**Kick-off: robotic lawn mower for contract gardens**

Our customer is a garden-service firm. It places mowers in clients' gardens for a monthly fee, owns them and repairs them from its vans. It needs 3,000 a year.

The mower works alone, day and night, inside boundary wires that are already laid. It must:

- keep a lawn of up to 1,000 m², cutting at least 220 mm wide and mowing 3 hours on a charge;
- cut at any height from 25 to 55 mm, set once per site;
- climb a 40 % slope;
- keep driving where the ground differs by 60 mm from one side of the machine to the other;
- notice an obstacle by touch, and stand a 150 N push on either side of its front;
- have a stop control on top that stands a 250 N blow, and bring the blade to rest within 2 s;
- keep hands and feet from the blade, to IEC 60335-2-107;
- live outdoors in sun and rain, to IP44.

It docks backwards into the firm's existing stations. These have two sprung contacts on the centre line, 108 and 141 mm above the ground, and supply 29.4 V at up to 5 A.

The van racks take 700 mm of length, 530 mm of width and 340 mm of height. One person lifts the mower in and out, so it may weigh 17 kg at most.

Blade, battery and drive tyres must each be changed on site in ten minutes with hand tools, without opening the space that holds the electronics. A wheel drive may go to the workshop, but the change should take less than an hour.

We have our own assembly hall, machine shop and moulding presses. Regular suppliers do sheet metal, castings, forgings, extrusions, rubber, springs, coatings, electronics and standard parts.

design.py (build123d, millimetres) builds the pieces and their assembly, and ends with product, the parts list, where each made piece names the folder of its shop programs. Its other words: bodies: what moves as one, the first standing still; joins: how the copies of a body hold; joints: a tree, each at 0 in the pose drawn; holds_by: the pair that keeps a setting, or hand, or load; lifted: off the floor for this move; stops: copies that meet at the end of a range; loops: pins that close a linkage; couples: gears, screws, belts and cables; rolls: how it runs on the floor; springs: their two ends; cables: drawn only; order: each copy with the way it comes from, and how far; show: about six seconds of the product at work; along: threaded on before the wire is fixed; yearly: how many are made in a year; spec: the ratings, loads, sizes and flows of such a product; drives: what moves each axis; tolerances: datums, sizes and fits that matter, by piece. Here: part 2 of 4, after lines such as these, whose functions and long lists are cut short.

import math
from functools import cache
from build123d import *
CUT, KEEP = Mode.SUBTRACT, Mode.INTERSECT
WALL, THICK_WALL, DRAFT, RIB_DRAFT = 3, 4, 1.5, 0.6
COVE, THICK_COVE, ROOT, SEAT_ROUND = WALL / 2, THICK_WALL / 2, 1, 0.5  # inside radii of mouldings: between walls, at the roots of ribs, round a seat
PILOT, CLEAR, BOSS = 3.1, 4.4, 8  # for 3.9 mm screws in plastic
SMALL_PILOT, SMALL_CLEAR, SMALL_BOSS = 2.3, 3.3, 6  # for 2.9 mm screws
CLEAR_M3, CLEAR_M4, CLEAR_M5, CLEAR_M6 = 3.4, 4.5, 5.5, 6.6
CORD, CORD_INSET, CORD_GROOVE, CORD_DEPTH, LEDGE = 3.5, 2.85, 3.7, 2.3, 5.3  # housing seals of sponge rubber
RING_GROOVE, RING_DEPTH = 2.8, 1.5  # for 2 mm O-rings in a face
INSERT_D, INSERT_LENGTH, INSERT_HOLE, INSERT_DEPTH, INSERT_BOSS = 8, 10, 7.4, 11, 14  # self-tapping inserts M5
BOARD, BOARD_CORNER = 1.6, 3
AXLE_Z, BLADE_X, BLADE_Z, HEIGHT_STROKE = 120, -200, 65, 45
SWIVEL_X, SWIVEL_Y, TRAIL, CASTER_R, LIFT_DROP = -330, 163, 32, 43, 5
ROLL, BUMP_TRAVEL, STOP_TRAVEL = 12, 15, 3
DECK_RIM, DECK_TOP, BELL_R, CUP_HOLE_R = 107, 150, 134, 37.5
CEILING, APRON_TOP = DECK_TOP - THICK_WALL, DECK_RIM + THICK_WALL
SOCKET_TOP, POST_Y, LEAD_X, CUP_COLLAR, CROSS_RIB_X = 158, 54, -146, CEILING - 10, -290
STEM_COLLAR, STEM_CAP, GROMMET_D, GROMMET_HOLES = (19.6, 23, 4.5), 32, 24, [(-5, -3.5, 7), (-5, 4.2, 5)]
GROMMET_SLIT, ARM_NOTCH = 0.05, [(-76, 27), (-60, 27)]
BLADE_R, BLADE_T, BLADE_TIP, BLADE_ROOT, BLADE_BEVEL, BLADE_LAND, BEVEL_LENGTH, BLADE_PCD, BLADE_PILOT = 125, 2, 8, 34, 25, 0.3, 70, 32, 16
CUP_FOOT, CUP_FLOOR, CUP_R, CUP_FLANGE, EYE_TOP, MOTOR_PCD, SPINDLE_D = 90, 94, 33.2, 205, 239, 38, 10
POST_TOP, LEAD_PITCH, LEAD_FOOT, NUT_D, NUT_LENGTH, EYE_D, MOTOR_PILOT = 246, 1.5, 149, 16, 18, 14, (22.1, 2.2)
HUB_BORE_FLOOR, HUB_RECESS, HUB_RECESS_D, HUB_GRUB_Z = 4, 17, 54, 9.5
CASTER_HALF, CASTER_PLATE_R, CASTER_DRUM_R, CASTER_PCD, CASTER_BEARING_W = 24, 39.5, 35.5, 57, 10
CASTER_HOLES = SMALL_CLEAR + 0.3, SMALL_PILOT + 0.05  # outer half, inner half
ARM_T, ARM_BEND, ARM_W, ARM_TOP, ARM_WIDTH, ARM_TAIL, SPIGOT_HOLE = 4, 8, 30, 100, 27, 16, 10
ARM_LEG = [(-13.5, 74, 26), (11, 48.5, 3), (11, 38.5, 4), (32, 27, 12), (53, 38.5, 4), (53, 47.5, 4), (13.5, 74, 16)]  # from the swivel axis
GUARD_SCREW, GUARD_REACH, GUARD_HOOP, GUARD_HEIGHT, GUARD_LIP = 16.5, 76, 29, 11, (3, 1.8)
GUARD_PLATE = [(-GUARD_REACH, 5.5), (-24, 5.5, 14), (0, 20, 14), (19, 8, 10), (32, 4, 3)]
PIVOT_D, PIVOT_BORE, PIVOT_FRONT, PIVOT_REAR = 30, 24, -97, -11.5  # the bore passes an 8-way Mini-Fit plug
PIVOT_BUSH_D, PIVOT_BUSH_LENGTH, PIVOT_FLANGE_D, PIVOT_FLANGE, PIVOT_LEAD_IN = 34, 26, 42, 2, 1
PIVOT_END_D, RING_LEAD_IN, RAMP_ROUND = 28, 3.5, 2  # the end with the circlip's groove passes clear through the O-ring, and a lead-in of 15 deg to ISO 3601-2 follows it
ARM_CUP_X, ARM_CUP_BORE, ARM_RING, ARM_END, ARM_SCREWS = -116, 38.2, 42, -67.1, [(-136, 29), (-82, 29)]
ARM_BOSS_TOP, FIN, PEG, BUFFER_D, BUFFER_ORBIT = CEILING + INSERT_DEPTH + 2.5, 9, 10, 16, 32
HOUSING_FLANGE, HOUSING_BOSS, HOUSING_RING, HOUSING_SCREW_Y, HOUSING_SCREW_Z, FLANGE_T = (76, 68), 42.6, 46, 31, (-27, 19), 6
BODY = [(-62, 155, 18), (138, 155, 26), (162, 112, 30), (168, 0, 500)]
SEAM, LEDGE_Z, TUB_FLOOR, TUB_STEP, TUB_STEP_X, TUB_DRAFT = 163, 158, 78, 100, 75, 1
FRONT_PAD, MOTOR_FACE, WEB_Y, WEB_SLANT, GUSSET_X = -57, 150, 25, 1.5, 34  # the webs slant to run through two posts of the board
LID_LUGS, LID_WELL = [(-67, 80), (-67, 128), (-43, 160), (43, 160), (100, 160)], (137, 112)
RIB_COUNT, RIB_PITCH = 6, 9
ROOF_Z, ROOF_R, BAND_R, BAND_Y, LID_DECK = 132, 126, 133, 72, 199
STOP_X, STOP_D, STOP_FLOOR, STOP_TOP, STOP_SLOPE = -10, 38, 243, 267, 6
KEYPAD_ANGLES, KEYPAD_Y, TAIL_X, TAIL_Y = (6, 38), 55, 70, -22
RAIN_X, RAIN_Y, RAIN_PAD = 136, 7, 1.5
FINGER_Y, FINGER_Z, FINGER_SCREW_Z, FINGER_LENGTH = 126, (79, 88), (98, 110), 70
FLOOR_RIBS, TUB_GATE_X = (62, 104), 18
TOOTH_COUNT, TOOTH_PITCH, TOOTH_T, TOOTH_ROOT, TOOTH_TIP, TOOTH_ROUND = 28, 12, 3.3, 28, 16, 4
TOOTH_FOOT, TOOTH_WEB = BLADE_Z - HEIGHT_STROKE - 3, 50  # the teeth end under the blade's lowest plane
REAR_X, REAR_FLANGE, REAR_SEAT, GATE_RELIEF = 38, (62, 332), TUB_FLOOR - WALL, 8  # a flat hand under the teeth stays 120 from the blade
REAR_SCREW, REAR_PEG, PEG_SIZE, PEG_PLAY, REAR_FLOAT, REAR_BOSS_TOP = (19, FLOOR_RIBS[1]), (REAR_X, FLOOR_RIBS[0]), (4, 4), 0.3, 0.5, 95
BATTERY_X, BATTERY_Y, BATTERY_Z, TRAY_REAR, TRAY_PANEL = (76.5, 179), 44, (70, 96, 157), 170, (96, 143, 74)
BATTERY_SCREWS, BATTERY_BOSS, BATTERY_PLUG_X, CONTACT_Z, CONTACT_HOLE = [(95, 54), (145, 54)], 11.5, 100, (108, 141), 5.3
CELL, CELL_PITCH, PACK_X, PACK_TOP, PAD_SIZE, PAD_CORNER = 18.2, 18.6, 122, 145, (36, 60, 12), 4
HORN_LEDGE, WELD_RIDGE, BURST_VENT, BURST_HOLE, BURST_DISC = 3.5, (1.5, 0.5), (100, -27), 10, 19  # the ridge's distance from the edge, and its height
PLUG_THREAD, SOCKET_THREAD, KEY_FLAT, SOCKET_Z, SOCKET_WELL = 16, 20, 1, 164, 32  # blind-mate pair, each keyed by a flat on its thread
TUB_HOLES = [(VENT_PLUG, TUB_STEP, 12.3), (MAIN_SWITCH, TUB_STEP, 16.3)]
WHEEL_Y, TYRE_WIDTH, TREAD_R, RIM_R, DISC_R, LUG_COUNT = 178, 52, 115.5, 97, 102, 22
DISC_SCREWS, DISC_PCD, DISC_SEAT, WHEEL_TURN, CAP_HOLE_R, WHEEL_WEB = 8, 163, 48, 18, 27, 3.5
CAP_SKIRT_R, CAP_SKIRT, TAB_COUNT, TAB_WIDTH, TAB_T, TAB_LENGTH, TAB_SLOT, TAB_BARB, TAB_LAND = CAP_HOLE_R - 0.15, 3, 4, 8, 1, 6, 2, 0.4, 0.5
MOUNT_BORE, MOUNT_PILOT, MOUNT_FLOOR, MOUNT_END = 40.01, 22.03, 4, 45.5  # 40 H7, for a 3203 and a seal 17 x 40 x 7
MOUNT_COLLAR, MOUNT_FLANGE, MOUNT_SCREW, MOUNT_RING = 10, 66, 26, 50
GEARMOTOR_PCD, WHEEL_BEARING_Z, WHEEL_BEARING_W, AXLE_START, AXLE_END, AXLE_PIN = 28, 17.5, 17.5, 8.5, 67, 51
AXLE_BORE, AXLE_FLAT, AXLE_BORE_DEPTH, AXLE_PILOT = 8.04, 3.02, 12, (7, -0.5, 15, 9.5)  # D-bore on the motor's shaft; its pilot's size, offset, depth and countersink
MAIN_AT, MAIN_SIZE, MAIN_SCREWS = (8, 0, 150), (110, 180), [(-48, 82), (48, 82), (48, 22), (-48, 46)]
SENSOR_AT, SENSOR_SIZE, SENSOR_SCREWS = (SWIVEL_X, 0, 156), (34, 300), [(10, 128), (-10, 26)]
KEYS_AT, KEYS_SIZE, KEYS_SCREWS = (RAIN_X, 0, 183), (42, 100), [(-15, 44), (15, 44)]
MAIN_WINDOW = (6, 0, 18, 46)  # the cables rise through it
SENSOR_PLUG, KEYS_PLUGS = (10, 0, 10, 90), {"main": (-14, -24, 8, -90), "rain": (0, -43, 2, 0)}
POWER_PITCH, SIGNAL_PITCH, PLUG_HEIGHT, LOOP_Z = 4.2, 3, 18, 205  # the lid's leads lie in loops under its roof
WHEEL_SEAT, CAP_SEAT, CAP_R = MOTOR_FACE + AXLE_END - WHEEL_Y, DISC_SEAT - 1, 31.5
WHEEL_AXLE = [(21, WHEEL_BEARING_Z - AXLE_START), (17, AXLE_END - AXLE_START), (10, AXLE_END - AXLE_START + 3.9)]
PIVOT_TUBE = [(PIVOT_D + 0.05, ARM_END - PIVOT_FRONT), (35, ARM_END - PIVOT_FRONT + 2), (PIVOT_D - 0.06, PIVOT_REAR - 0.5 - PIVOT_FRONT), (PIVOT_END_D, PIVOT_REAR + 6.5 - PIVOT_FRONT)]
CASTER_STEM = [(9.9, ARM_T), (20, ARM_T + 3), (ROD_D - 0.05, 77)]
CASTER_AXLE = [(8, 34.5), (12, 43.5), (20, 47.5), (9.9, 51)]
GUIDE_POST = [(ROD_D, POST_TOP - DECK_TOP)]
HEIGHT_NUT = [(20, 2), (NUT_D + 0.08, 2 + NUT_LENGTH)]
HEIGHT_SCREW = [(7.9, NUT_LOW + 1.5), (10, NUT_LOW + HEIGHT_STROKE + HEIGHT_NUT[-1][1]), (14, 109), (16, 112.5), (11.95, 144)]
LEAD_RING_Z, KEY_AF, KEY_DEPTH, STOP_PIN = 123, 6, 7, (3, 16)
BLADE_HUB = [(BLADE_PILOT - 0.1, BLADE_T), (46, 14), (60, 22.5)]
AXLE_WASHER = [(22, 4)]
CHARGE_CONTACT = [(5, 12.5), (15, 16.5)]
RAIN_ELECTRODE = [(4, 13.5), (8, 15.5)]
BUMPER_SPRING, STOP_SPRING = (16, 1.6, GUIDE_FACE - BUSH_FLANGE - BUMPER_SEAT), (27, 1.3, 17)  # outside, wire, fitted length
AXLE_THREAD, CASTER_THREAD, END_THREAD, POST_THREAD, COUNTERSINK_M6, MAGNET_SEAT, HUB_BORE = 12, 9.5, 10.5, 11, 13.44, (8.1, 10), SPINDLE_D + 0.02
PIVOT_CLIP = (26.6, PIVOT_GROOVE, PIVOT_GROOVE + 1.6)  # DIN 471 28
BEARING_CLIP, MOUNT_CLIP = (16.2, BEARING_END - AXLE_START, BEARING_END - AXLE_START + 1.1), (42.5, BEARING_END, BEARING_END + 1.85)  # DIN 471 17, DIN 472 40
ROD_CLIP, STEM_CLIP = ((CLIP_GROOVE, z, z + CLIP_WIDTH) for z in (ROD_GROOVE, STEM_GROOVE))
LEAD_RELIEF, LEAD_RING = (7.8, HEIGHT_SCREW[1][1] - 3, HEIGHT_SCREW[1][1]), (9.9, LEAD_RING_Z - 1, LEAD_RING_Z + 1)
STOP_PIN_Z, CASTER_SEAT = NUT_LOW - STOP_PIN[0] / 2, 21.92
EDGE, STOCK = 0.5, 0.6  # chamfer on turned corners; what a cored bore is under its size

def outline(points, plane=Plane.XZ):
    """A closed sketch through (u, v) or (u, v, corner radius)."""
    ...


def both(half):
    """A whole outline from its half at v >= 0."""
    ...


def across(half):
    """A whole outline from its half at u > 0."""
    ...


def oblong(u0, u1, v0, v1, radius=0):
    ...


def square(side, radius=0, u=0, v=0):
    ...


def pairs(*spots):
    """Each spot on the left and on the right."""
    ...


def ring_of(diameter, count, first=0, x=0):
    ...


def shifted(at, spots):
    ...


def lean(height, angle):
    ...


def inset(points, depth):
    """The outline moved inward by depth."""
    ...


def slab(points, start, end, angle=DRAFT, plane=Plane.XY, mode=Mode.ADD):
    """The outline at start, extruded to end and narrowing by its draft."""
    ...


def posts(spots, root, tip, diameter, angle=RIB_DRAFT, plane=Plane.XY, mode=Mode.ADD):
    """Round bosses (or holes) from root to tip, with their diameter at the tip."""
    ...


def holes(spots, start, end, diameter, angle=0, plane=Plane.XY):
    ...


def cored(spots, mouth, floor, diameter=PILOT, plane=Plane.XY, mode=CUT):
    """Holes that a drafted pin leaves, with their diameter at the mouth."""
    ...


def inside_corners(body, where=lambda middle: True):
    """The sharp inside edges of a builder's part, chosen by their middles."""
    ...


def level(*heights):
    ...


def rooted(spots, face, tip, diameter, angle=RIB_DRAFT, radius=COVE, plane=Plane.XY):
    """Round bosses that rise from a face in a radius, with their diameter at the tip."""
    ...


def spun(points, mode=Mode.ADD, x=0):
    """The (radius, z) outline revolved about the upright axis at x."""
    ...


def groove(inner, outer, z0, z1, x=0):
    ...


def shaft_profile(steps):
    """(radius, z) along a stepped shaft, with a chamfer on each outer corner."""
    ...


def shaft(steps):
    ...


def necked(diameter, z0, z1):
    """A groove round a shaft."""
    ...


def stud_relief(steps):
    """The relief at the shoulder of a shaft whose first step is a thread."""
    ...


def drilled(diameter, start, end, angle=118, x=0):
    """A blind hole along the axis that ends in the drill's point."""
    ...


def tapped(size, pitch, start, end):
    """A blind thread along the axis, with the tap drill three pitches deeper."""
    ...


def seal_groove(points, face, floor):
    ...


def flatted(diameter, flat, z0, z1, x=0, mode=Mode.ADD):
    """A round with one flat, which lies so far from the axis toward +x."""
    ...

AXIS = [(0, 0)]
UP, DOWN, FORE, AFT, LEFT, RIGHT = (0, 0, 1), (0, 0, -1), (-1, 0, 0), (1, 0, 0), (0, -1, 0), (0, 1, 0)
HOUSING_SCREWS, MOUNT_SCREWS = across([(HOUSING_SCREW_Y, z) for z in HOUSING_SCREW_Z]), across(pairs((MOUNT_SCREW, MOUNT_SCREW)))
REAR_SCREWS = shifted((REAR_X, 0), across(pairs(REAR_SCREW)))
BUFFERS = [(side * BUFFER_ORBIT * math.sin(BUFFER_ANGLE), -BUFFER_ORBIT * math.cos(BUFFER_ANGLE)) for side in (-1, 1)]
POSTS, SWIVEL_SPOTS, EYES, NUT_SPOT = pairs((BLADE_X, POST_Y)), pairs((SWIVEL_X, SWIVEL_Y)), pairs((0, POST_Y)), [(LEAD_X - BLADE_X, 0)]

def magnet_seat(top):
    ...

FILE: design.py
# Cutter and height setting: drawn about the blade's axis


def cup_moulding():
    lead, top = NUT_SPOT, CUP_FLANGE + 4
    with BuildPart() as cup:
        posts(AXIS, CUP_FLANGE, CUP_FOOT, 2 * CUP_R)
        slab(both([(-39, 24, 20), (-12, POST_Y + 12, 10), (12, POST_Y + 12, 10), (30, 28, 10), (lead[0][0] + 13, 13, 11)]), CUP_FLANGE, top)
        fillet(inside_corners(cup), THICK_COVE)
        posts(EYES, top, EYE_TOP, EYE_D + 6)
        posts(lead, top, CUP_FLANGE + NUT_LENGTH, NUT_D + 6.5)
        for side in (-1, 1):
            slab(oblong(-1.5, 1.5, side * (CUP_R - 2), side * (POST_Y - 8)), top, top + 18, RIB_DRAFT)
        slab(oblong(CUP_R - 2, lead[0][0] - 9, -1.5, 1.5), top, top + 10, RIB_DRAFT)
        fillet(inside_corners(cup), ROOT)
        rooted(AXIS, CUP_FOOT, CUP_FOOT - 6, 25)
        holes(AXIS, top + 20, CUP_FLOOR, 2 * (CUP_R - THICK_WALL), RIB_DRAFT)
        fillet(inside_corners(cup, level(CUP_FLOOR)), COVE)
        cored(EYES, EYE_TOP, CUP_FLANGE, EYE_D - STOCK)
        cored(lead, CUP_FLANGE + NUT_LENGTH, CUP_FLANGE, NUT_D - STOCK)
        holes(AXIS, CUP_FLOOR, CUP_FLOOR - MOTOR_PILOT[1], MOTOR_PILOT[0])
        holes(AXIS, CUP_FOOT - 6, CUP_FOOT - 1, 19)  # shaft seal 10 x 19 x 5
        holes(AXIS, CUP_FLOOR, CUP_FOOT - 1, 13)
        holes(ring_of(MOTOR_PCD, 4, 45), CUP_FLOOR, CUP_FOOT, CLEAR_M4)
    return cup.part


def make_motor_cup():
    """The seats of the bushes and the nut are reamed in line after moulding."""
    with BuildPart() as cup:
        add(cup_moulding())
        holes(EYES, EYE_TOP, CUP_FLANGE, EYE_D)
        holes(NUT_SPOT, CUP_FLANGE + NUT_LENGTH, CUP_FLANGE, NUT_D)
    return cup.part


def cup_bellows_side(depth):
    """(radius, z) up one face of the bellows, from the lip that hooks under the cup to the lip on the deck."""
    low, high, folds, lip = CUP_FOOT + 1, CEILING - 0.5, 4, 9
    hook = (CUP_R - 2.2, CUP_FOOT - 1.8 * (1 - depth))
    step, on_cup, on_deck = (high - low - 2 * lip - 4) / folds / 2, CUP_R + 2.1 - depth * 2.5, CUP_HOLE_R + 5.1 - depth * 2.5
    zigzag = [((53 if k % 2 else 40) - depth * 3.5, low + lip + 2 + k * step) for k in range(2 * folds + 1)]
    return [hook, (on_cup, hook[1]), (on_cup, low + lip + depth), *zigzag, (on_deck, high - lip - 1 + depth * 0.4), (on_deck, high)]


def make_cup_bellows():
    with BuildPart() as bellows:
        spun(cup_bellows_side(0) + cup_bellows_side(1)[::-1])
    return bellows.part


def make_guide_post():
    with BuildPart() as post:
        shaft(GUIDE_POST)
        tapped(5, 0.8, 0, POST_THREAD)
        tapped(5, 0.8, GUIDE_POST[0][1], GUIDE_POST[0][1] - POST_THREAD)
    return post.part


def make_height_screw():
    top = HEIGHT_SCREW[-1][1]
    with BuildPart() as screw:
        shaft(HEIGHT_SCREW)  # M10 over the second step
        holes([(0, STOP_PIN_Z)], -5, 5, STOP_PIN[0], plane=Plane.XZ)
        necked(*LEAD_RELIEF)
        necked(*LEAD_RING)
        drilled(KEY_AF, top, top - KEY_DEPTH - 3)
        with BuildSketch(Plane.XY.offset(top)):
            RegularPolygon((KEY_AF + 0.05) / 2, 6, major_radius=False)
        extrude(amount=-KEY_DEPTH, mode=CUT)
    return screw.part


def make_height_nut():
    with BuildPart() as nut:
        shaft(HEIGHT_NUT)  # knurled over the second step
        holes(AXIS, 0, HEIGHT_NUT[-1][1], 10)
    return nut.part


def make_blade_hub():
    with BuildPart() as hub:
        shaft(BLADE_HUB)
        holes(AXIS, BLADE_HUB[-1][1], HUB_RECESS, HUB_RECESS_D)  # the rim keeps grass from winding in
        holes(AXIS, HUB_RECESS, HUB_BORE_FLOOR, HUB_BORE)
        holes(AXIS, HUB_BORE_FLOOR, 0, CLEAR_M5)
        holes(ring_of(BLADE_PCD, 4, 45), HUB_RECESS, 0, 5)
        holes([(0, HUB_GRUB_Z)], 0, BLADE_HUB[1][0], 5, plane=Plane.YZ)
    return hub.part


BLADE_REACH = round(math.sqrt(BLADE_R**2 - BLADE_TIP**2), 1)
BLADE_OUTLINE = [(x * c - y * s, x * s + y * c, r) for c, s in ((1, 0), (0, 1), (-1, 0), (0, -1))
                 for x, y, r in ((BLADE_REACH, -BLADE_TIP, 0), (BLADE_REACH, BLADE_TIP, 0), (BLADE_ROOT, BLADE_ROOT, 14))]


def blade_edges():
    """The eight cutting edges, each with the steel on its left."""
    corners, edges = [Vector(p[:2]) for p in BLADE_OUTLINE], []
    for k in range(0, len(corners), 3):
        into, out_of = (corners[k] - corners[k - 1]).normalized(), (corners[k + 2] - corners[k + 1]).normalized()
        edges += [(corners[k] - into * BEVEL_LENGTH, corners[k] + into * 4), (corners[k + 1] - out_of * 4, corners[k + 1] + out_of * BEVEL_LENGTH)]
    return edges


def make_star_blade():
    with BuildPart() as blade:
        slab(BLADE_OUTLINE, 0, BLADE_T, 0)
        holes(AXIS, 0, BLADE_T, BLADE_PILOT + 0.1)
        holes(ring_of(BLADE_PCD, 4, 45), 0, BLADE_T, CLEAR_M5)
        wedge = [(-1, BLADE_LAND - lean(1, BLADE_BEVEL)), (5, BLADE_LAND + lean(5, BLADE_BEVEL)), (-1, 2 * BLADE_T)]
        for a, b in blade_edges():
            slab(wedge, 0, (b - a).length, 0, Plane(a, x_dir=Vector(UP).cross(b - a), z_dir=b - a), CUT)
    return blade.part


# Casters: the left one about its swivel axis; wheel pieces about the axle, z outward


def make_left_caster_arm():
    inner, bend_z = ARM_TOP - ARM_T, ARM_TOP - ARM_T - ARM_BEND
    with BuildPart() as arm:
        slab([(-ARM_WIDTH / 2, bend_z), *ARM_LEG, (ARM_WIDTH / 2, bend_z)], ARM_W, ARM_W + ARM_T, 0, Plane.XZ)
        slab([(-ARM_WIDTH / 2, ARM_BEND - ARM_W), (-ARM_WIDTH / 2, ARM_TAIL, 12), (ARM_WIDTH / 2, ARM_TAIL, 12), (ARM_WIDTH / 2, ARM_BEND - ARM_W)], inner, ARM_TOP, 0)
        section = outline(oblong(-ARM_WIDTH / 2, ARM_WIDTH / 2, inner, ARM_TOP), Plane.XZ.offset(ARM_W - ARM_BEND))
        revolve(section, Axis((0, ARM_BEND - ARM_W, bend_z), AFT), 90)
        holes(AXIS, inner, ARM_TOP, SPIGOT_HOLE)
        holes([(TRAIL, CASTER_R)], ARM_W, ARM_W + ARM_T, SPIGOT_HOLE, plane=Plane.XZ)
        holes([(TRAIL + side * GUARD_SCREW, CASTER_R) for side in (-1, 1)], ARM_W, ARM_W + ARM_T, 3, plane=Plane.XZ)
    return arm.part


def make_right_caster_arm():
    with BuildPart() as arm:
        add(mirror(make_left_caster_arm(), Plane.XZ, mode=Mode.PRIVATE))
    return arm.part


def make_caster_stem():
    with BuildPart() as stem:
        shaft(CASTER_STEM)
        necked(*STEM_CLIP)
        magnet_seat(CASTER_STEM[-1][1])
    return stem.part


def make_caster_axle():
    with BuildPart() as axle:
        shaft(CASTER_AXLE)
        tapped(4, 0.7, 0, END_THREAD)
        tapped(6, 1, CASTER_AXLE[-1][1], CASTER_AXLE[-1][1] - CASTER_THREAD)
    return axle.part


def make_axle_washer():
    top = AXLE_WASHER[0][1]
    with BuildPart() as washer:
        shaft(AXLE_WASHER)
        spun([(0, 0), (CLEAR_M6 / 2, 0), (CLEAR_M6 / 2, top - (COUNTERSINK_M6 - CLEAR_M6) / 2), (COUNTERSINK_M6 / 2, top), (0, top)], CUT)  # for an ISO 10642 M6 head
    return washer.part


def caster_moulding(hole):
    face, seat = CASTER_HALF, CASTER_BEARING_W
    with BuildPart() as half:
        spun([(9.3, 0), (13.7, 0), (14, face - WALL), (CASTER_DRUM_R - 3.3, face - WALL), (CASTER_DRUM_R - 2.9, 0), (CASTER_DRUM_R - 0.3, 0), (CASTER_DRUM_R, face - WALL),
              (CASTER_PLATE_R, face - WALL), (CASTER_PLATE_R - 0.1, face), (19, face), (18.5, face + 0.8), (11.6, face + 0.8), (11.3, seat + 7.5), (10.75, seat + 6.6), (10.65, seat), (9.5, seat)])
        posts(ring_of(CASTER_PCD, 4), face - 1, 0, 8.6)
        fillet(inside_corners(half, lambda middle: 1 < middle.Z < face - WALL - 1 and middle.length > 25), ROOT)
        fillet(inside_corners(half, level(face - WALL)), COVE)
        cored(ring_of(CASTER_PCD, 4), 0, face, hole)
        holes(ring_of(CASTER_PCD, 4), face, face - WALL, 6.2, DRAFT)
    return half.part


def caster_half(hole):
    """The bearing's seat is bored after moulding."""
    with BuildPart() as half:
        add(caster_moulding(hole))
        holes(AXIS, CASTER_BEARING_W, CASTER_HALF, CASTER_SEAT)
    return half.part


def make_caster_outer_half():
    return caster_half(CASTER_HOLES[0])


def make_caster_inner_half():
    return caster_half(CASTER_HOLES[1])


def make_caster_tyre():
    with BuildPart() as tyre:
        spun(both([(CASTER_DRUM_R - 0.3, CASTER_HALF - WALL + 0.2, COVE), (CASTER_PLATE_R, CASTER_HALF - WALL + 0.2), (CASTER_PLATE_R, CASTER_HALF), (CASTER_R - 1.6, CASTER_HALF, 1), (CASTER_R, 9, 40)]))
    return tyre.part


def make_left_caster_guard():
    """About the caster's axle: the side plate lies on the arm, and the hoop runs round the front of the wheel."""
    seat, reach = ARM_W + ARM_T, GUARD_REACH
    hoop = [(-reach + 8, -seat - 1), (-reach, -seat - 1), (-reach, 12, 14), (-reach + 17, GUARD_HOOP, 14), (-30, GUARD_HOOP), (-30, GUARD_HOOP - 3.5), (-reach + 18.5, GUARD_HOOP - 3.5, 10.5), (-reach + 3.5, 10.5, 10.5), (-reach + 3.5, -seat + 4), (-reach + 8, -seat + 0.2)]
    with BuildPart() as guard:
        slab(both(GUARD_PLATE), seat, seat + 5, 3, Plane.XZ)
        slab(inset(both([(-reach - 3, 5.5), *GUARD_PLATE[1:]]), 1.7), seat + 5, seat + 2, 3, Plane.XZ, CUT)
        posts(AXIS, seat + 1, seat + 4.5, 26, 3, Plane.XZ)
        posts([(side * GUARD_SCREW, 0) for side in (-1, 1)], seat + 1, seat + 4, 9.4, 3, Plane.XZ)
        for side in (-1, 1):
            top, (proud, thick) = side * (GUARD_HEIGHT / 2 - 0.2), GUARD_LIP
            slab(hoop, 0, top)
            slab(oblong(-reach - proud, -reach + 2, 1 - seat, 4, 1.5), top - side * thick, top)
        slab(oblong(-reach + 0.2, -reach + 3.3, -seat + 1, -seat + 12), 0, 13)
        holes(AXIS, seat + 5, seat, 22.6, 3, Plane.XZ)
        holes([(side * GUARD_SCREW, 0) for side in (-1, 1)], seat + 5, seat + 2, 6.4, 3, Plane.XZ)
        holes([(side * GUARD_SCREW, 0) for side in (-1, 1)], seat + 2, seat, CLEAR_M3, plane=Plane.XZ)
    return guard.part


def make_right_caster_guard():
    with BuildPart() as guard:
        add(mirror(make_left_caster_guard(), Plane.XZ, mode=Mode.PRIVATE))
    return guard.part


# Articulation


def arm_core(mode=CUT):
    return posts([(0, AXLE_Z)], ARM_END, ARM_CUP_X + 9, PIVOT_D - 4 * STOCK, 1, Plane.YZ, mode)


def arm_casting():
    under, boss_r = CEILING - FLANGE_T, PIVOT_D / 2 + 4
    floor = AXLE_Z - PIVOT_D / 2 - 1
    with BuildPart() as pocket:
        slab(oblong(ARM_CUP_X, ARM_END - 3.5, 2.2 - boss_r, boss_r - 2.2, 3), CEILING, AXLE_Z + 11, 2)
        holes([(ARM_CUP_X, 0)], AXLE_Z, CEILING, ARM_RING + 7.4, 1)
        holes([(0, AXLE_Z)], ARM_CUP_X, ARM_END, 2 * boss_r - 2, plane=Plane.YZ)
    with BuildPart() as arm:
        slab(oblong(ARM_SCREWS[0][0] - 7, ARM_SCREWS[1][0] + 7, -ARM_SCREWS[0][1] - 7, ARM_SCREWS[0][1] + 7, 7), CEILING, under, 2)
        posts([(ARM_CUP_X, 0)], under, floor - 3.5, 42, DRAFT)
        slab(across([(boss_r - 0.2, AXLE_Z - boss_r, boss_r - 0.7), (boss_r + 0.9, CEILING)]), ARM_CUP_X, ARM_END, 0, Plane.YZ)
        slab(oblong(ARM_END - 13, ARM_END - 0.4, -FIN / 2 - 0.2, FIN / 2 + 0.2), AXLE_Z - boss_r + 2, AXLE_Z - BUFFER_ORBIT - 5, 1)
        holes([(ARM_CUP_X, 0)], CEILING, floor, ARM_CUP_BORE - 2 * lean(CEILING - floor, DRAFT), DRAFT)
        add(pocket.part, mode=CUT)
        groove(ARM_RING, ARM_RING + 2 * RING_GROOVE, CEILING - RING_DEPTH, CEILING, ARM_CUP_X)
        holes(pairs(*ARM_SCREWS), under, CEILING, CLEAR_M5, 2)
        arm_core()
    return arm.part


def make_arm():
    with BuildPart() as arm:
        add(arm_casting())
        holes([(0, AXLE_Z)], ARM_END, ARM_CUP_X, PIVOT_D, plane=Plane.YZ)
        holes([(0, AXLE_Z)], ARM_END, ARM_END - EDGE, PIVOT_D, 45, Plane.YZ)
    return arm.part


def pivot_profile():
    """(radius, z) along the pivot, whose journal starts in a rounded cone that spreads the O-ring."""
    points, (journal, end) = shaft_profile(PIVOT_TUBE), PIVOT_TUBE[-2]
    return [*points[:-5], (journal / 2, end - RING_LEAD_IN, RAMP_ROUND), *points[-3:]]


def make_pivot_tube():
    length = PIVOT_TUBE[-1][1]
    with BuildPart() as tube:
        spun([(0, 0), *pivot_profile(), (0, length)])  # knurled over the first step
        holes(AXIS, 0, length, PIVOT_BORE)
        for end, inward in ((0, PIVOT_LEAD_IN), (length, length - PIVOT_LEAD_IN)):  # so that no edge chafes the leads
            holes(AXIS, end, inward, PIVOT_BORE, 45)
        necked(*PIVOT_CLIP)
    return tube.part


def housing_casting():
    """z runs to the rear from the tub's front pad."""
    (width, height), end = HOUSING_FLANGE, PIVOT_REAR - FRONT_PAD
    with BuildPart() as housing:
        slab(oblong(-width / 2, width / 2, -height / 2, height / 2, 7), 0, -FLANGE_T, 2)
        posts(AXIS, 0, end, HOUSING_BOSS - 2 * lean(end, 1), 1)
        posts(BUFFERS, -FLANGE_T, -FLANGE_T - 16, PEG, 1)
        holes(BUFFERS, 0, -FLANGE_T - 13, 4, 1.5)
        holes(HOUSING_SCREWS, -FLANGE_T, 0, CLEAR_M5, 2)
        groove(HOUSING_RING, HOUSING_RING + 2 * RING_GROOVE, -RING_DEPTH, 0)
        holes(AXIS, -FLANGE_T, end, PIVOT_BUSH_D - 4 * STOCK, 1)
    return housing.part


def make_pivot_housing():
    end = PIVOT_REAR - FRONT_PAD
    with BuildPart() as housing:
        add(housing_casting())
        holes(AXIS, -FLANGE_T, end, PIVOT_BUSH_D)
        holes(AXIS, end, end - EDGE, PIVOT_BUSH_D, 45)
    return housing.part


def make_stop_buffer():
    with BuildPart() as buffer:
        spun([(PEG / 2 - 0.2, 0), (BUFFER_D / 2, 0, 1), (BUFFER_D / 2, 12, 1), (PEG / 2 - 0.2, 12)])
    return buffer.part


def grommet_moulding():
    """Grips both cables where they leave the deck; z from the deck's top."""
    r = GROMMET_D / 2
    with BuildPart() as grommet:
        spun([(0, 1.5), (r + 2, 1.5), (r + 2, 0), (r + 0.5, 0), (r + 0.3, -THICK_WALL), (r + 0.9, -THICK_WALL - 0.6), (r - 0.3, -THICK_WALL - 2), (0, -THICK_WALL - 2)])
        for x, y, diameter in GROMMET_HOLES:
            holes([(x, y)], 1.5, -THICK_WALL - 2, diameter)
    return grommet.part

def make_cable_grommet():
    """The cables are laid in through knife cuts, which the deck's hole presses shut."""
    with BuildPart() as grommet:
        add(grommet_moulding())
        for x, y, _ in GROMMET_HOLES:
            slab(oblong(x - GROMMET_SLIT / 2, x + GROMMET_SLIT / 2, y, math.copysign(GROMMET_D, y)), 1.5, -THICK_WALL - 2, 0, mode=CUT)
    return grommet.part


# Drive unit


def tub_block(plan, top, floor, edge):
    with BuildPart() as block:
        slab(plan, top, floor, TUB_DRAFT)
        fillet(block.edges().group_by(Axis.Z)[0], edge)
    return block.part


def tub_body(depth, top):
    """The deep front and the shallow rear of the tub."""
    grown = LEDGE + depth - lean(top - LEDGE_Z, TUB_DRAFT)
    with BuildPart() as body:
        add(tub_block(inset(both(BODY), grown), top, TUB_STEP + depth, 8 - depth))
        add(tub_block(inset(both([BODY[0], (TUB_STEP_X, *BODY[0][1:])]), grown), top, TUB_FLOOR + depth, 8 - depth))
    return body.part


def battery_bay(depth):
    """The notch under the tub that takes the battery, grown by depth."""
    with BuildPart() as bay:
        slab(inset(oblong(BATTERY_X[0] - 2, 220, -BATTERY_Y - 2, BATTERY_Y + 2, 7), -depth), TUB_STEP - 1, LEDGE_Z + depth, TUB_DRAFT)
        fillet(bay.edges().group_by(Axis.Z)[-1], THICK_COVE + depth)
    return bay.part


def tub_room():
    with BuildPart() as room:
        add(tub_body(THICK_WALL, SEAM + 8))
        add(battery_bay(THICK_WALL), mode=CUT)
        fillet(room.edges().sort_by_distance((sum(BATTERY_X) / 2, BATTERY_Y, TUB_STEP))[0], THICK_COVE)  # runs on round the bay
    return room.part


def tub_shell():
    """Walls, floor and ledge, with a radius in each inside corner."""
    step, half = TUB_STEP_X - tub_wall(TUB_STEP, 0), BODY[0][1] - BODY[0][2]
    with BuildPart() as shell:
        add(tub_body(0, LEDGE_Z))
        slab(both(BODY), SEAM, LEDGE_Z, TUB_DRAFT)
        fillet(inside_corners(shell, level(LEDGE_Z)), THICK_COVE)
        slab([(step - lean(3, TUB_DRAFT), TUB_STEP - 3), (step, TUB_STEP, THICK_COVE), (step + 3, TUB_STEP), (step + 3, TUB_STEP + 1), (step - 1, TUB_STEP + 1), (step - 1, TUB_STEP - 3)], -half, half, 0, Plane.XZ)
        add([battery_bay(0), tub_room()], mode=CUT)
    return shell.part


def tub_ribs():
    """Upright ribs on the left rear corner."""
    a, b = Vector(BODY[1][0], -BODY[1][1]), Vector(BODY[2][0], -BODY[2][1])
    corner = Plane((a + b) / 2, x_dir=b - a, z_dir=UP)
    with BuildPart() as ribs:
        for u in ((k - RIB_COUNT / 2 + 0.2) * RIB_PITCH for k in range(RIB_COUNT)):
            slab(oblong(u - 1.8, u + 1.8, -2, 20), LEDGE_Z + 1, TUB_STEP, RIB_DRAFT, corner)
        add(tub_block(inset(both(BODY), 0.8), LEDGE_Z + 1, TUB_STEP + 2, 15), mode=KEEP)
    return ribs.part


def lugs(z0, z1):
    """The ears for the lid's screws, outside the seal."""
    with BuildPart() as ears:
        for x, y in pairs(*LID_LUGS):
            inward = Vector(1, 0) if x < BODY[0][0] else Vector(0, -math.copysign(1, y))
            slab(oblong(-4.5, 7, -4.5, 4.5, 3.5), z0, z1, DRAFT, Plane((x, y, 0), x_dir=inward, z_dir=UP))
    return ears.part


def front_ports(mode=CUT):
    """What is cored into the tub's front: the pivot housing's pilot, blind holes for inserts and screws, and pockets in the columns."""
    low, high = HOUSING_SCREW_Z
    cored([(0, AXLE_Z)], FRONT_PAD, FRONT_PAD + 6.2, HOUSING_BOSS + 0.2, Plane.YZ, mode)
    cored(shifted((0, AXLE_Z), HOUSING_SCREWS), FRONT_PAD, FRONT_PAD + INSERT_DEPTH, INSERT_HOLE, Plane.YZ, mode)
    for y in (-HOUSING_SCREW_Y, HOUSING_SCREW_Y):
        slab(oblong(y - 4.5, y + 4.5, AXLE_Z + low + 6.5, AXLE_Z + high - 6.5, 2), FRONT_PAD, FRONT_PAD + INSERT_DEPTH - 1, 2, Plane.YZ, mode)
    for place in FINGERS:
        posts([(0, z) for z in FINGER_SCREW_Z], 1, -11, PILOT - 0.3, 1.6, Plane(place), mode)
        posts([(0, sum(FINGER_SCREW_Z) / 2)], 1, -9.5, 3.6, 1.6, Plane(place), mode)


def keyed_hole(size, z0, z1):
    """Takes the battery's plug or its socket one way round."""
    flatted(size + 0.2, size / 2 - KEY_FLAT + 0.1, z0, z1, BATTERY_PLUG_X, CUT)


def floating(spots, mouth, floor, width):
    """Cored slots across the mower, so that the rear guard and the tub grow each by itself."""
    with BuildSketch(Plane.XY.offset(mouth)) as slots, Locations(*spots):
        SlotCenterToCenter(2 * REAR_FLOAT, width, rotation=90)
    return extrude(slots.sketch, floor - mouth, taper=RIB_DRAFT, mode=CUT)


def side_port(side, mode=CUT):
    """The hole in the tub's side wall that takes a motor mount."""
    posts([(0, AXLE_Z)], side * (MOTOR_FACE + MOUNT_COLLAR), side * (MOTOR_FACE - 7), 48.1, RIB_DRAFT, Plane.XZ, mode)


def tub_frame():
    """Webs from the pivot's pad to the rear step, columns for the screws in the front wall, gussets beside the motor mounts, and floor ribs."""
    root, front, rear, pad = TUB_FLOOR + THICK_WALL - 1, BODY[0][0], BATTERY_X[0] - THICK_WALL, AXLE_Z + HOUSING_SCREW_Z[1] + 7
    with BuildPart() as frame:
        for side in (-1, 1):
            for y, slant, top, end in ((WEB_Y, WEB_SLANT, pad, FRONT_PAD + 30), (WEB_Y, WEB_SLANT, AXLE_Z - 8, rear), *[(rib, 0, root + 12, rear) for rib in FLOOR_RIBS]):
                slab(oblong(0, end - front, -1.6, 1.6), root, top, RIB_DRAFT, Plane(Location((front, side * y, 0), (0, 0, -side * slant))))
            back, flank = FRONT_PAD + INSERT_DEPTH + 3.5, side * (HOUSING_SCREW_Y + (INSERT_BOSS + 1) / 2)
            slab([(front, side * (WEB_Y - 1)), (back, side * (WEB_Y - 1)), (back, flank, 3), (front, flank)], root, pad, RIB_DRAFT)
            slab(oblong(front, back, side * FINGER_Y - BOSS / 2, side * FINGER_Y + BOSS / 2, 3), root, FINGER_SCREW_Z[1] + 4, RIB_DRAFT)
            for x in (-GUSSET_X, GUSSET_X):
                for start, top in ((WEB_Y - lean(x - front, WEB_SLANT), root + 10), (FINGER_Y + 7, MAIN_AT[2])):
                    slab(oblong(x - 1.6, x + 1.6, side * start, side * BODY[0][1]), root, top, RIB_DRAFT)
        add(tub_body(THICK_WALL - 1.5, SEAM), mode=KEEP)
    return frame.part


def make_tub():
    board, battery, wells, mounts = shifted(MAIN_AT, pairs(*MAIN_SCREWS)), pairs(*BATTERY_SCREWS), pairs(LID_WELL), shifted((0, AXLE_Z), MOUNT_SCREWS)
    ribs, collar, (width, height) = tub_ribs(), MOTOR_FACE + MOUNT_COLLAR, HOUSING_FLANGE
    with BuildPart() as outside:
        add([ribs, mirror(ribs, Plane.XZ, mode=Mode.PRIVATE), lugs(SEAM, LEDGE_Z + 0.5)])
        posts(pairs(*LID_LUGS), SEAM - 1, SEAM - 14, BOSS - 0.5)
        slab(oblong(-width / 2 - 1, width / 2 + 1, AXLE_Z - height / 2 - 1, LEDGE_Z + 1), FRONT_PAD + 2.5, FRONT_PAD, 5, Plane.YZ)
        add(tub_body(THICK_WALL - 1.5, SEAM), mode=CUT)
    with BuildPart() as tub:
        add(tub_shell())
        for side in (-1, 1):  # collars with blind bosses for the motor mounts
            posts([(0, AXLE_Z)], side * (MOTOR_FACE - 2.5), side * collar, 56.8, 1, Plane.XZ)
            posts(mounts, side * (MOTOR_FACE - 2.5), side * collar, 10.6, 1, Plane.XZ)
            for turn in (45, 135):
                slab(oblong(-MOUNT_SCREW * math.sqrt(2), MOUNT_SCREW * math.sqrt(2), -1.4, 1.4), side * (MOTOR_FACE - 2.5), side * (collar - 1), 1, Plane(Plane.XZ.location * Location((0, AXLE_Z, 0), (0, 0, turn))))
        fillet(inside_corners(tub, lambda middle: abs(middle.X) < MOUNT_FLANGE / 2 and abs(middle.Y) < collar - 2), ROOT)
        add(tub_frame())
        posts(board, TUB_FLOOR + 1, MAIN_AT[2] - 11, 10, 1)
        for x, y in battery:
            half = BATTERY_BOSS / 2
            wall, tip = math.copysign(BATTERY_Y + THICK_WALL, y), y + math.copysign(half, y)
            slab([(x - half, wall), (x + half, wall), (x + half, tip, 5), (x - half, tip, 5)], TUB_STEP + 1, TUB_STEP + 13, RIB_DRAFT)
        posts(wells, TUB_STEP + 1, SEAM, 14, 1)
        fillet(inside_corners(tub, lambda middle: abs(middle.Y) < MOTOR_FACE - THICK_WALL and middle.Z < LEDGE_Z - 4 and (middle.X < TUB_STEP_X - LEDGE - THICK_WALL or middle.Z > TUB_STEP + 1)), ROOT)
        add(outside.part)
        posts(REAR_SCREWS + pairs(REAR_PEG), TUB_FLOOR + 1, REAR_BOSS_TOP, BOSS + 1)  # blind bosses for the rear guard
        for side in (-1, 1):
            cored(mounts, side * collar, side * (collar - 11.5), 3.9, Plane.XZ)
        seal_groove(both(BODY), SEAM, SEAM - CORD_DEPTH)
        slab(oblong(BODY[2][0] - 6.5, BODY[2][0] - 3.5, -BATTERY_Y - 4, BATTERY_Y + 4), LEDGE_Z + 1, SEAM + 7)  # stiffens the rim over the battery
        holes(board, TUB_FLOOR, MAIN_AT[2] - 13.5, 5.5, 1)
        rooted(board, MAIN_AT[2] - 11, MAIN_AT[2], SMALL_BOSS, radius=ROOT)
        cored(board, MAIN_AT[2], MAIN_AT[2] - 10, SMALL_PILOT)
        cored(battery, TUB_STEP, TUB_STEP + 10, 5.9)
        cored(REAR_SCREWS, TUB_FLOOR, REAR_BOSS_TOP - WALL)
        left_peg, right_peg = pairs(REAR_PEG)
        cored([left_peg], TUB_FLOOR, REAR_BOSS_TOP - WALL, PEG_SIZE[0] + PEG_PLAY)
        floating([right_peg], TUB_FLOOR, REAR_BOSS_TOP - WALL, PEG_SIZE[0] + PEG_PLAY)
        holes(wells, TUB_STEP, SEAM - WALL, 9.2, 1)
        holes(wells, SEAM - WALL, SEAM, CLEAR)
        cored(pairs(*LID_LUGS), SEAM, SEAM - 14)
        for spot, z, diameter in TUB_HOLES:
            holes([spot], z, z + THICK_WALL, diameter)
        rooted([(BATTERY_PLUG_X, 0)], LEDGE_Z + THICK_WALL, SOCKET_Z + THICK_WALL, SOCKET_WELL + 2 * THICK_WALL, 3)
        holes([(BATTERY_PLUG_X, 0)], LEDGE_Z, SOCKET_Z, SOCKET_WELL, 3)
        fillet(inside_corners(tub, level(SOCKET_Z)), THICK_COVE)
        keyed_hole(SOCKET_THREAD, SOCKET_Z, SOCKET_Z + THICK_WALL)
        front_ports()
        for y, width, screw in ((HOUSING_SCREW_Y, INSERT_BOSS - 5, AXLE_Z + HOUSING_SCREW_Z[0]), (FINGER_Y, BOSS - 3.5, FINGER_SCREW_Z[0])):  # the columns' feet are cored from below
            for side in (-1, 1):
                slab(oblong(FRONT_PAD + 5, FRONT_PAD + INSERT_DEPTH + 0.5, side * y - width / 2, side * y + width / 2, 1.5), TUB_FLOOR, screw - 6.5, mode=CUT)
        for side in (-1, 1):
            side_port(side)
    return tub.part


def lid_body(depth):
    """The arched roof with its low rear deck, and the raised band that carries the controls."""
    with BuildPart() as roof:
        with BuildSketch(Plane.XZ) as side:
            with Locations((0, ROOF_Z)):
                Circle(ROOF_R - depth)
            add(outline(oblong(0, 200, ROOF_Z - 20, LID_DECK - depth), Plane.XY))
            fillet(side.vertices().sort_by_distance((105, LID_DECK, 0))[0], 32 + depth)
        extrude(amount=170, both=True)
        slab(inset(both(BODY), depth), SEAM, 280, mode=KEEP)
        walls = roof.faces().filter_by(lambda face: abs(face.normal_at().Z - math.sin(math.radians(DRAFT))) < 0.005)
        tops = roof.faces().filter_by(lambda face: face.normal_at().Z > 0.3)
        fillet([e for e in walls.edges() if e in tops.edges()], 6 - depth)
    with BuildPart() as band:
        section = across([(BAND_Y + 30 - depth * 2, ROOF_Z + ROOF_R - 7), (BAND_Y - depth * 0.2, ROOF_Z + BAND_R - depth, 20)])
        revolve(outline([(BAND_Y + 30, ROOF_Z + 60), *section, (-BAND_Y - 30, ROOF_Z + 60)], Plane.YZ), Axis((0, 0, ROOF_Z), RIGHT))
        slab(inset(both(BODY), depth + 2.5), LID_DECK - 15, 280, mode=KEEP)
    with BuildPart() as body:
        add([roof.part, band.part])
    return body.part


def make_lid():
    board, stop, rain = shifted(KEYS_AT, pairs(*KEYS_SCREWS)), [(STOP_X, 0)], [(RAIN_X, 0)]
    drain = oblong(BODY[0][0] - 5, STOP_X, -3, 3)  # empties the button's well to the front
    with BuildPart() as room:
        add(lid_body(THICK_WALL))
        fillet(room.edges().sort_by_distance((BODY[0][0], 0, ROOF_Z + BAND_R))[0], THICK_COVE)  # under the band's front
        holes(stop, 280, STOP_FLOOR - WALL, STOP_D + 7, DRAFT)
        fillet(room.edges().sort_by_distance((STOP_X, STOP_D / 2, ROOF_Z + BAND_R))[0], THICK_COVE)  # where the well hangs from the roof
        slab(inset(drain, -WALL), 280, STOP_FLOOR - WALL, mode=CUT)
        fillet([room.edges().sort_by_distance((STOP_X - STOP_D, y, ROOF_Z + BAND_R))[0] for y in (-6, 6)], COVE)
    with BuildPart() as lid:
        add([lid_body(0), lugs(SEAM, SEAM + 4)])
        posts(rain, LID_DECK, LID_DECK + RAIN_PAD - 0.5, 40, 30)
        add(room.part, mode=CUT)
        groove(30, 33, LID_DECK + 0.3, LID_DECK + RAIN_PAD, RAIN_X)
        holes(stop, 280, STOP_FLOOR, STOP_D + 1, DRAFT)
        slab(drain, 280, STOP_FLOOR, mode=CUT)
        fillet(inside_corners(lid, lambda middle: abs(middle.Z - STOP_FLOOR) < 0.01 and middle.X < STOP_X - STOP_D / 2 - 2), COVE)
        holes(stop, STOP_FLOOR, STOP_FLOOR - WALL, 12.3)
        rooted(pairs(LID_WELL), LID_DECK - THICK_WALL, SEAM, BOSS)
        cored(pairs(LID_WELL), SEAM, LID_DECK - THICK_WALL)
        posts(board, LID_DECK - 1, KEYS_AT[2], SMALL_BOSS)
        cored(board, KEYS_AT[2], LID_DECK - THICK_WALL - 1, SMALL_PILOT)
        holes(pairs(*LID_LUGS), SEAM + 4, SEAM, CLEAR)
        holes(pairs((RAIN_X, RAIN_Y)), LID_DECK + RAIN_PAD, LID_DECK - THICK_WALL, 4.2)
        slab(oblong(TAIL_X - 1.5, TAIL_X + 1.5, TAIL_Y - 8, TAIL_Y + 8), 250, 236, 1, mode=CUT)  # for the keypad's tail
    return lid.part


def make_stop_button():
    """z from the floor of its well, on which the skirt lands."""
    top, slope = STOP_TOP - STOP_FLOOR, lambda z: Plane((0, 0, z), z_dir=(-lean(1, STOP_SLOPE), 0, 1))
    with BuildPart() as room:
        posts(AXIS, STOP_TRAVEL, top + 4, STOP_D - 5.2, 1)
        split(bisect_by=slope(top - 2.5), keep=Keep.BOTTOM)
        fillet(room.edges().sort_by(Axis.Z)[-1], COVE)
        holes(AXIS, top + 4, 12, 10.5, 1)
        for turn in (45, 135):  # spring seat
            slab(oblong(-STOP_D, STOP_D, -1, 1), top + 4, 17, 1, Plane.XY.rotated((0, 0, turn)), CUT)
    with BuildPart() as button:
        posts(AXIS, STOP_TRAVEL, top + 4, STOP_D - 0.7, 1)
        split(bisect_by=slope(top), keep=Keep.BOTTOM)
        fillet(button.edges().sort_by(Axis.Z)[-1], 2.5)
        add(room.part, mode=CUT)
        fillet(inside_corners(button), ROOT)
        cored(AXIS, 12, top - 3, 6.3)
    return button.part


def make_finger_guard():
    """z runs forward from the tub's wall, y is the height."""
    with BuildPart() as guard:
        slab(oblong(-10, 10, FINGER_Z[0] - 4, FINGER_SCREW_Z[1] + 6, 3), 0, WALL)
        for height in FINGER_Z:
            slab(oblong(-8.5, 8.5, height - 2.25, height + 2.25), WALL, FINGER_LENGTH, RIB_DRAFT)
        for u in (-7, 7):
            slab(oblong(u - 1.1, u + 1.1, FINGER_Z[0], FINGER_SCREW_Z[1] + 3), WALL, 10, RIB_DRAFT)
        holes([(0, z) for z in FINGER_SCREW_Z], 0, WALL, CLEAR)
    return guard.part


def make_rear_guard():
    """It is the same either way round, and its teeth are raked both ways to shed grass."""
    (length, width), (peg_d, peg_height), half = REAR_FLANGE, PEG_SIZE, TOOTH_PITCH * (TOOTH_COUNT - 1) / 2
    front, rear = REAR_X - length / 2, REAR_X + length / 2
    rake = [(REAR_X + x, *rest) for x, *rest in across([(TOOTH_TIP / 2, TOOTH_FOOT, TOOTH_ROUND), (TOOTH_ROOT / 2, REAR_SEAT)])]
    with BuildPart() as tooth:
        slab(oblong(front, rear, -TOOTH_T / 2, TOOTH_T / 2), REAR_SEAT, TOOTH_FOOT, RIB_DRAFT)
        slab(rake, -TOOTH_T, TOOTH_T, 0, Plane.XZ, KEEP)
    with BuildPart() as guard:
        slab(oblong(front, rear, -width / 2, width / 2, 8), TUB_FLOOR, REAR_SEAT)
        slab(oblong(REAR_X - WALL / 2, REAR_X + WALL / 2, -half, half), REAR_SEAT, TOOTH_WEB, RIB_DRAFT)
        with GridLocations(0, TOOTH_PITCH, 1, TOOTH_COUNT):
            add(tooth.part)
        fillet(inside_corners(guard), ROOT)
        posts(pairs(REAR_PEG), TUB_FLOOR, TUB_FLOOR + peg_height, peg_d - 2 * lean(peg_height, RIB_DRAFT))
        chamfer(guard.edges().group_by(Axis.Z)[-1], EDGE)
        floating(REAR_SCREWS, REAR_SEAT, TUB_FLOOR, CLEAR + 0.1)
        holes([(TUB_GATE_X, 0), (2 * REAR_X - TUB_GATE_X, 0)], REAR_SEAT, TUB_FLOOR, GATE_RELIEF, RIB_DRAFT)  # clears the scar of the tub's sprue
    return guard.part


def make_battery_case():
    _, seam, top = BATTERY_Z
    plan = oblong(*BATTERY_X, -BATTERY_Y, BATTERY_Y, 7)
    with BuildPart() as case:
        slab(plan, seam, top, TUB_DRAFT)
        fillet(case.edges().group_by(Axis.Z)[-1], 4)
        for x, y in BATTERY_SCREWS:
            slab(oblong(x - 7, x + 7, -y - 6, y + 6, 6), seam, TUB_STEP)
        slab(inset(plan, WALL), seam, top - WALL, TUB_DRAFT, mode=CUT)
        fillet(inside_corners(case), COVE)
        holes(pairs(*BATTERY_SCREWS), seam, TUB_STEP, CLEAR_M4)
        keyed_hole(PLUG_THREAD, top - WALL, top)
        holes([BURST_VENT], top, top - WALL, BURST_HOLE)
        holes([(0, z) for z in CONTACT_Z], BATTERY_X[1], BATTERY_X[1] - 5, CONTACT_HOLE, plane=Plane.YZ)
    return case.part


def flanged_well(plan, well):
    """The tray's outside, with a radius under its flange."""
    floor, seam, _ = BATTERY_Z
    with BuildPart() as body:
        slab(well, seam - WALL, floor, 2)
        slab(plan, seam, seam - WALL)
        fillet(inside_corners(body), COVE)
    return body.part


def make_battery_tray():
    floor, seam, _ = BATTERY_Z
    side, (front, rear, foot), (ridge, height) = BATTERY_Y - HORN_LEDGE, TRAY_PANEL, WELD_RIDGE
    plan, well = oblong(*BATTERY_X, -BATTERY_Y, BATTERY_Y, 7), oblong(BATTERY_X[0] + HORN_LEDGE, TRAY_REAR, -side, side, 6)
    with BuildPart() as director:  # the energy director, as moulded: it melts when the tray is welded on
        slab(inset(plan, ridge - height), seam, seam + height, 35)
        slab(inset(plan, ridge + 0.15), seam + height, seam, 35, mode=CUT)
    with BuildPart() as panels:
        slab([(front, seam - 1), (front + 0.5, foot, 8), (rear - 0.5, foot, 8), (rear, seam - 1)], -BATTERY_Y, BATTERY_Y, 0, Plane.XZ)
        add(flanged_well(plan, inset(well, -0.6)), mode=KEEP)
    with BuildPart() as tray:
        add(flanged_well(plan, well))
        fillet(tray.edges().group_by(Axis.Z)[0], 2.5)
        add([panels.part, director.part])
        slab(inset(plan, WALL + 0.2), seam, seam + 1.5, 2)  # locates the case for welding
        slab(inset(well, 2.6), seam + 1.5, floor + WALL, 2, mode=CUT)
        fillet(inside_corners(tray, level(floor + WALL)), COVE)
    return tray.part


def make_battery_pad():
    length, width, height = PAD_SIZE
    with BuildPart() as pad:
        slab(oblong(-length / 2, length / 2, -width / 2, width / 2, PAD_CORNER), 0, height, 0)
    return pad.part


def make_charge_contact():
    with BuildPart() as contact:
        shaft(CHARGE_CONTACT)
        necked(*stud_relief(CHARGE_CONTACT))
    return contact.part


def make_rain_electrode():
    with BuildPart() as electrode:
        shaft(RAIN_ELECTRODE)
        necked(*stud_relief(RAIN_ELECTRODE))
    return electrode.part


def mount_casting():
    """z runs outward from the gearmotor's face."""
    face = MOUNT_COLLAR + FLANGE_T
    with BuildPart() as mount:
        slab(square(MOUNT_FLANGE, 7), MOUNT_COLLAR, face, 2)
        spun([(0, 0), (21.4, 0), (21.55, -3), (23.7, -3), (23.95, MOUNT_COLLAR), (0, MOUNT_COLLAR)])
        posts(AXIS, face, MOUNT_END, 48, 1)
        for turn in (0, 90):
            slab(oblong(-31, 31, -1.8, 1.8), face, face + 14, 2, Plane.XY.rotated((0, 0, turn)))
        groove(MOUNT_RING, MOUNT_RING + 2 * RING_GROOVE, MOUNT_COLLAR, MOUNT_COLLAR + RING_DEPTH)
        holes(AXIS, WHEEL_BEARING_Z, MOUNT_FLOOR, 35, DRAFT)
        holes(AXIS, MOUNT_END, WHEEL_BEARING_Z, MOUNT_BORE - 3 * STOCK, 1.2)
        holes(AXIS, 0, MOUNT_FLOOR, MOUNT_PILOT - 1.5 * STOCK, 2)
        holes(ring_of(GEARMOTOR_PCD, 4, 45), 0, MOUNT_FLOOR, CLEAR_M3, 2)
        holes(MOUNT_SCREWS, face, MOUNT_COLLAR, CLEAR_M5, 2)
    return mount.part


def make_motor_mount():
    with BuildPart() as mount:
        add(mount_casting())
        holes(AXIS, MOUNT_END, WHEEL_BEARING_Z, MOUNT_BORE)
        holes(AXIS, MOUNT_END, MOUNT_END - EDGE, MOUNT_BORE, 45)
        holes(AXIS, *MOUNT_CLIP[1:], MOUNT_CLIP[0])
        holes(AXIS, 0, MOUNT_FLOOR, MOUNT_PILOT)
    return mount.part


def make_wheel_axle():
    with BuildPart() as axle:
        shaft(WHEEL_AXLE)
        necked(*BEARING_CLIP)
        flatted(AXLE_BORE, AXLE_FLAT, 0, AXLE_BORE_DEPTH, mode=CUT)
        size, offset, depth, mouth = AXLE_PILOT
        drilled(size, 0, depth, x=offset)
        holes([(offset, 0)], 0, (mouth - size) / 2, size, 45)
        tapped(6, 1, WHEEL_AXLE[-1][1], WHEEL_AXLE[-1][1] - AXLE_THREAD)
        holes([(0, AXLE_PIN - AXLE_START)], -12, 12, 5, plane=Plane.YZ)
    return axle.part


def make_wheel_body():
    seat, pin = WHEEL_SEAT, MOTOR_FACE + AXLE_PIN - WHEEL_Y
    web, bosses = seat - WHEEL_WEB, ring_of(DISC_PCD, DISC_SCREWS)
    with BuildPart() as spoke:
        slab(oblong(11, RIM_R - 2.5, -1.4, 1.4), web + 1, pin, RIB_DRAFT)
    with BuildPart() as key:
        slab(oblong(RIM_R - 2, RIM_R + 1.5, -2, 2), 4, DISC_SEAT - 4, RIB_DRAFT)
    with BuildPart() as wheel:
        spun([(5.15, seat), (8.5, seat), (8.5, pin - 4), (12, pin - 4), (12.3, web), (RIM_R - 4.1, web, THICK_COVE), (RIM_R - 3.6, 0), (DISC_R - 0.3, 0), (DISC_R - 0.4, 4),
              (RIM_R + 0.4, 4, THICK_COVE), (RIM_R - 0.1, DISC_SEAT), (RIM_R - 3.3, DISC_SEAT), (RIM_R - 3.6, seat, THICK_COVE), (12.3, seat, THICK_COVE), (12, seat + 4), (5.2, seat + 4)])
        with PolarLocations(0, DISC_SCREWS):  # a spoke through each boss
            add(spoke.part)
        posts(bosses, web + 1, DISC_SEAT - 19, BOSS)
        slab(oblong(-22, 22, -5.8, 5.8, 3), web + 1, pin - 4, RIB_DRAFT)  # pocket for the drive pin
        fillet(inside_corners(wheel, lambda middle: middle.Z < web + 0.5), ROOT)
        with PolarLocations(0, DISC_SCREWS, 180 / DISC_SCREWS):
            add(key.part)
        slab(oblong(-18.5, 18.5, -2.6, 2.6, ROOT), pin - 4, pin + 2.6, RIB_DRAFT, mode=CUT)
        slab(oblong(-18.3, 18.3, -2, 2, ROOT), pin + 2.6, web, RIB_DRAFT, mode=CUT)
        holes(AXIS, pin - 4, seat, 17.2, RIB_DRAFT)
        holes(AXIS, pin - 4, pin - 3.4, 17.4, 45)
        rooted(bosses, seat, DISC_SEAT - 2.5, BOSS)
        cored(bosses, DISC_SEAT - 2.5, DISC_SEAT - 17)
    return wheel.part


def make_wheel_disc():
    screws, face = ring_of(DISC_PCD, DISC_SCREWS), DISC_SEAT + WALL
    with BuildPart() as disc:
        spun([(CAP_HOLE_R, face - 7), (CAP_HOLE_R + 0.1, face - 4), (68, face - 4, 3), (73, face, 3), (96, face, 2), (97.5, TYRE_WIDTH, 2), (DISC_R - 0.5, TYRE_WIDTH, 1.5), (DISC_R - 0.4, DISC_SEAT), (74, DISC_SEAT), (69, face - 7)])
        posts(screws, DISC_SEAT + 1, DISC_SEAT - 2.5, 12.5, DRAFT)
        holes(screws, face, DISC_SEAT, 8.6, 3)
        holes(screws, DISC_SEAT, DISC_SEAT - 2.5, CLEAR)
        holes(ring_of(DISC_PCD, DISC_SCREWS, 180 / DISC_SCREWS), face, face - 0.6, 4, 30)
    return disc.part


def make_hub_cap():
    face, r, skirt = CAP_SEAT, CAP_HOLE_R, CAP_SKIRT_R
    catch, tip, back, gap = face - WALL, face - TAB_LENGTH, skirt - TAB_T, TAB_WIDTH / 2 + TAB_SLOT
    with BuildPart() as tab:  # its barb meets the disc's inner edge at 45 deg, so the cap can be prised off
        spun([(back - 0.1, face + 0.5), (r + 0.5, face + 0.5), (r + 0.5, face), (skirt, face, 0.25), (skirt, catch + r - skirt), (r + TAB_BARB, catch - TAB_BARB),
              (r + TAB_BARB, catch - TAB_BARB - TAB_LAND), (skirt - 0.15, tip), (back + 0.05, tip)])
        slab(oblong(0, CAP_R, -TAB_WIDTH / 2, TAB_WIDTH / 2), face + 1, tip - 1, RIB_DRAFT, mode=KEEP)
    with BuildPart() as window:
        slab(oblong(r - 4, r, -gap, gap), tip, face, RIB_DRAFT)
    with BuildPart() as cap:
        spun([(0, face + 7), (20.5, face + 7, 1), (21, face + 5), (24, face + 4.6, 3), (CAP_R - 0.05, face + 1), (CAP_R, face), (skirt, face), (skirt, face - CAP_SKIRT + EDGE),
              (skirt - EDGE, face - CAP_SKIRT), (r - 1.6, face - CAP_SKIRT), (r - 1.7, face + 1), (19, face + 2.8), (18.6, face + 4.8), (0, face + 4.8)])
        with PolarLocations(0, TAB_COUNT):
            add(window.part, mode=CUT)
            add(tab.part)
    return cap.part


def make_tyre():
    middle, first = TYRE_WIDTH / 2, -90 - WHEEL_TURN
    lug = both([(TREAD_R - 3, 8.5), (AXLE_Z, 4)])
    with BuildPart() as outer_lug:
        slab(lug, middle, TYRE_WIDTH - 1, 1)
    with BuildPart() as inner_lug:
        slab(lug, middle, 1, 1)
    with BuildPart() as keyway:
        slab(oblong(RIM_R - 2, RIM_R + 1.5, -2, 2), 4, DISC_SEAT + 1, 0)
    with BuildPart() as tyre:
        spun([(RIM_R, 4, THICK_COVE), (DISC_R, 4), (DISC_R, 0, 1), (TREAD_R, 0, 2.5), (TREAD_R + 1.5, middle, 100), (TREAD_R, TYRE_WIDTH, 2.5), (DISC_R, TYRE_WIDTH, 1), (DISC_R, DISC_SEAT + 0.3), (RIM_R, DISC_SEAT + 0.3)])
        with PolarLocations(0, LUG_COUNT, first):
            add(outer_lug.part)
        with PolarLocations(0, LUG_COUNT, first + 180 / LUG_COUNT):
            add(inner_lug.part)
        with PolarLocations(0, DISC_SCREWS, 180 / DISC_SCREWS):
            add(keyway.part, mode=CUT)
    return tyre.part


# Boards


def bare_board(size, screws, lying_plugs=()):
    with BuildPart() as board:
        slab(oblong(-size[0] / 2, size[0] / 2, -size[1] / 2, size[1] / 2, BOARD_CORNER), 0, BOARD, 0)
        holes(pairs(*screws), 0, BOARD, 3.2)
        for x, y, ways, turn in lying_plugs:
            peg = (ways / 2 - 1) * SIGNAL_PITCH / 2 - 2.14  # Micro-Fit
            holes(across([(peg, -0.32)]) if peg > 1.5 else [(0, -0.32)], 0, BOARD, 3, plane=Plane(Location((x, y, 0), (0, 0, turn))))
    return board.part


def make_main_board():
    x, y, length, width = MAIN_WINDOW
    with BuildPart() as board:
        add(bare_board(MAIN_SIZE, MAIN_SCREWS))
        slab(oblong(x - length / 2, x + length / 2, y - width / 2, y + width / 2, BOARD_CORNER), 0, BOARD, 0, mode=CUT)
    return board.part


def make_sensor_board():
    return bare_board(SENSOR_SIZE, SENSOR_SCREWS, [SENSOR_PLUG])


def make_keypad_board():
    return bare_board(KEYS_SIZE, KEYS_SCREWS, KEYS_PLUGS.values())


# Springs and bought parts


def make_sleeve(bore, outside, length):
    with BuildPart() as sleeve:
        spun(oblong(bore / 2, outside / 2, 0, length))
    return sleeve.part


def make_bumper_spring():
    outside, wire, length = BUMPER_SPRING
    return make_sleeve(outside - 2 * wire, outside, length)


def make_stop_spring():
    outside, wire, length = STOP_SPRING
    return make_sleeve(outside - 2 * wire, outside, length)


def key_socket(top, size, depth):
    slab(ring_of(size / math.cos(math.pi / 6), 6), top, top - depth, 0, mode=CUT)


def make_tapping_screw(d, length):
    head, height = round(1.9 * d, 1), round(0.83 * d, 1)
    with BuildPart() as screw:
        spun([(0, -length), (0.1 * d, -length), (d / 2, 0.8 * d - length), (d / 2, 0), (head / 2, 0), (head / 2, 0.58 * height, d / 4), (0.63 * d, height), (0, height)])
        for turn in (20, 110):
            slab(oblong(-d / 2, d / 2, -d / 8, d / 8), height, 0.4 * height, 0, Plane.XY.rotated((0, 0, turn)), CUT)
    return screw.part
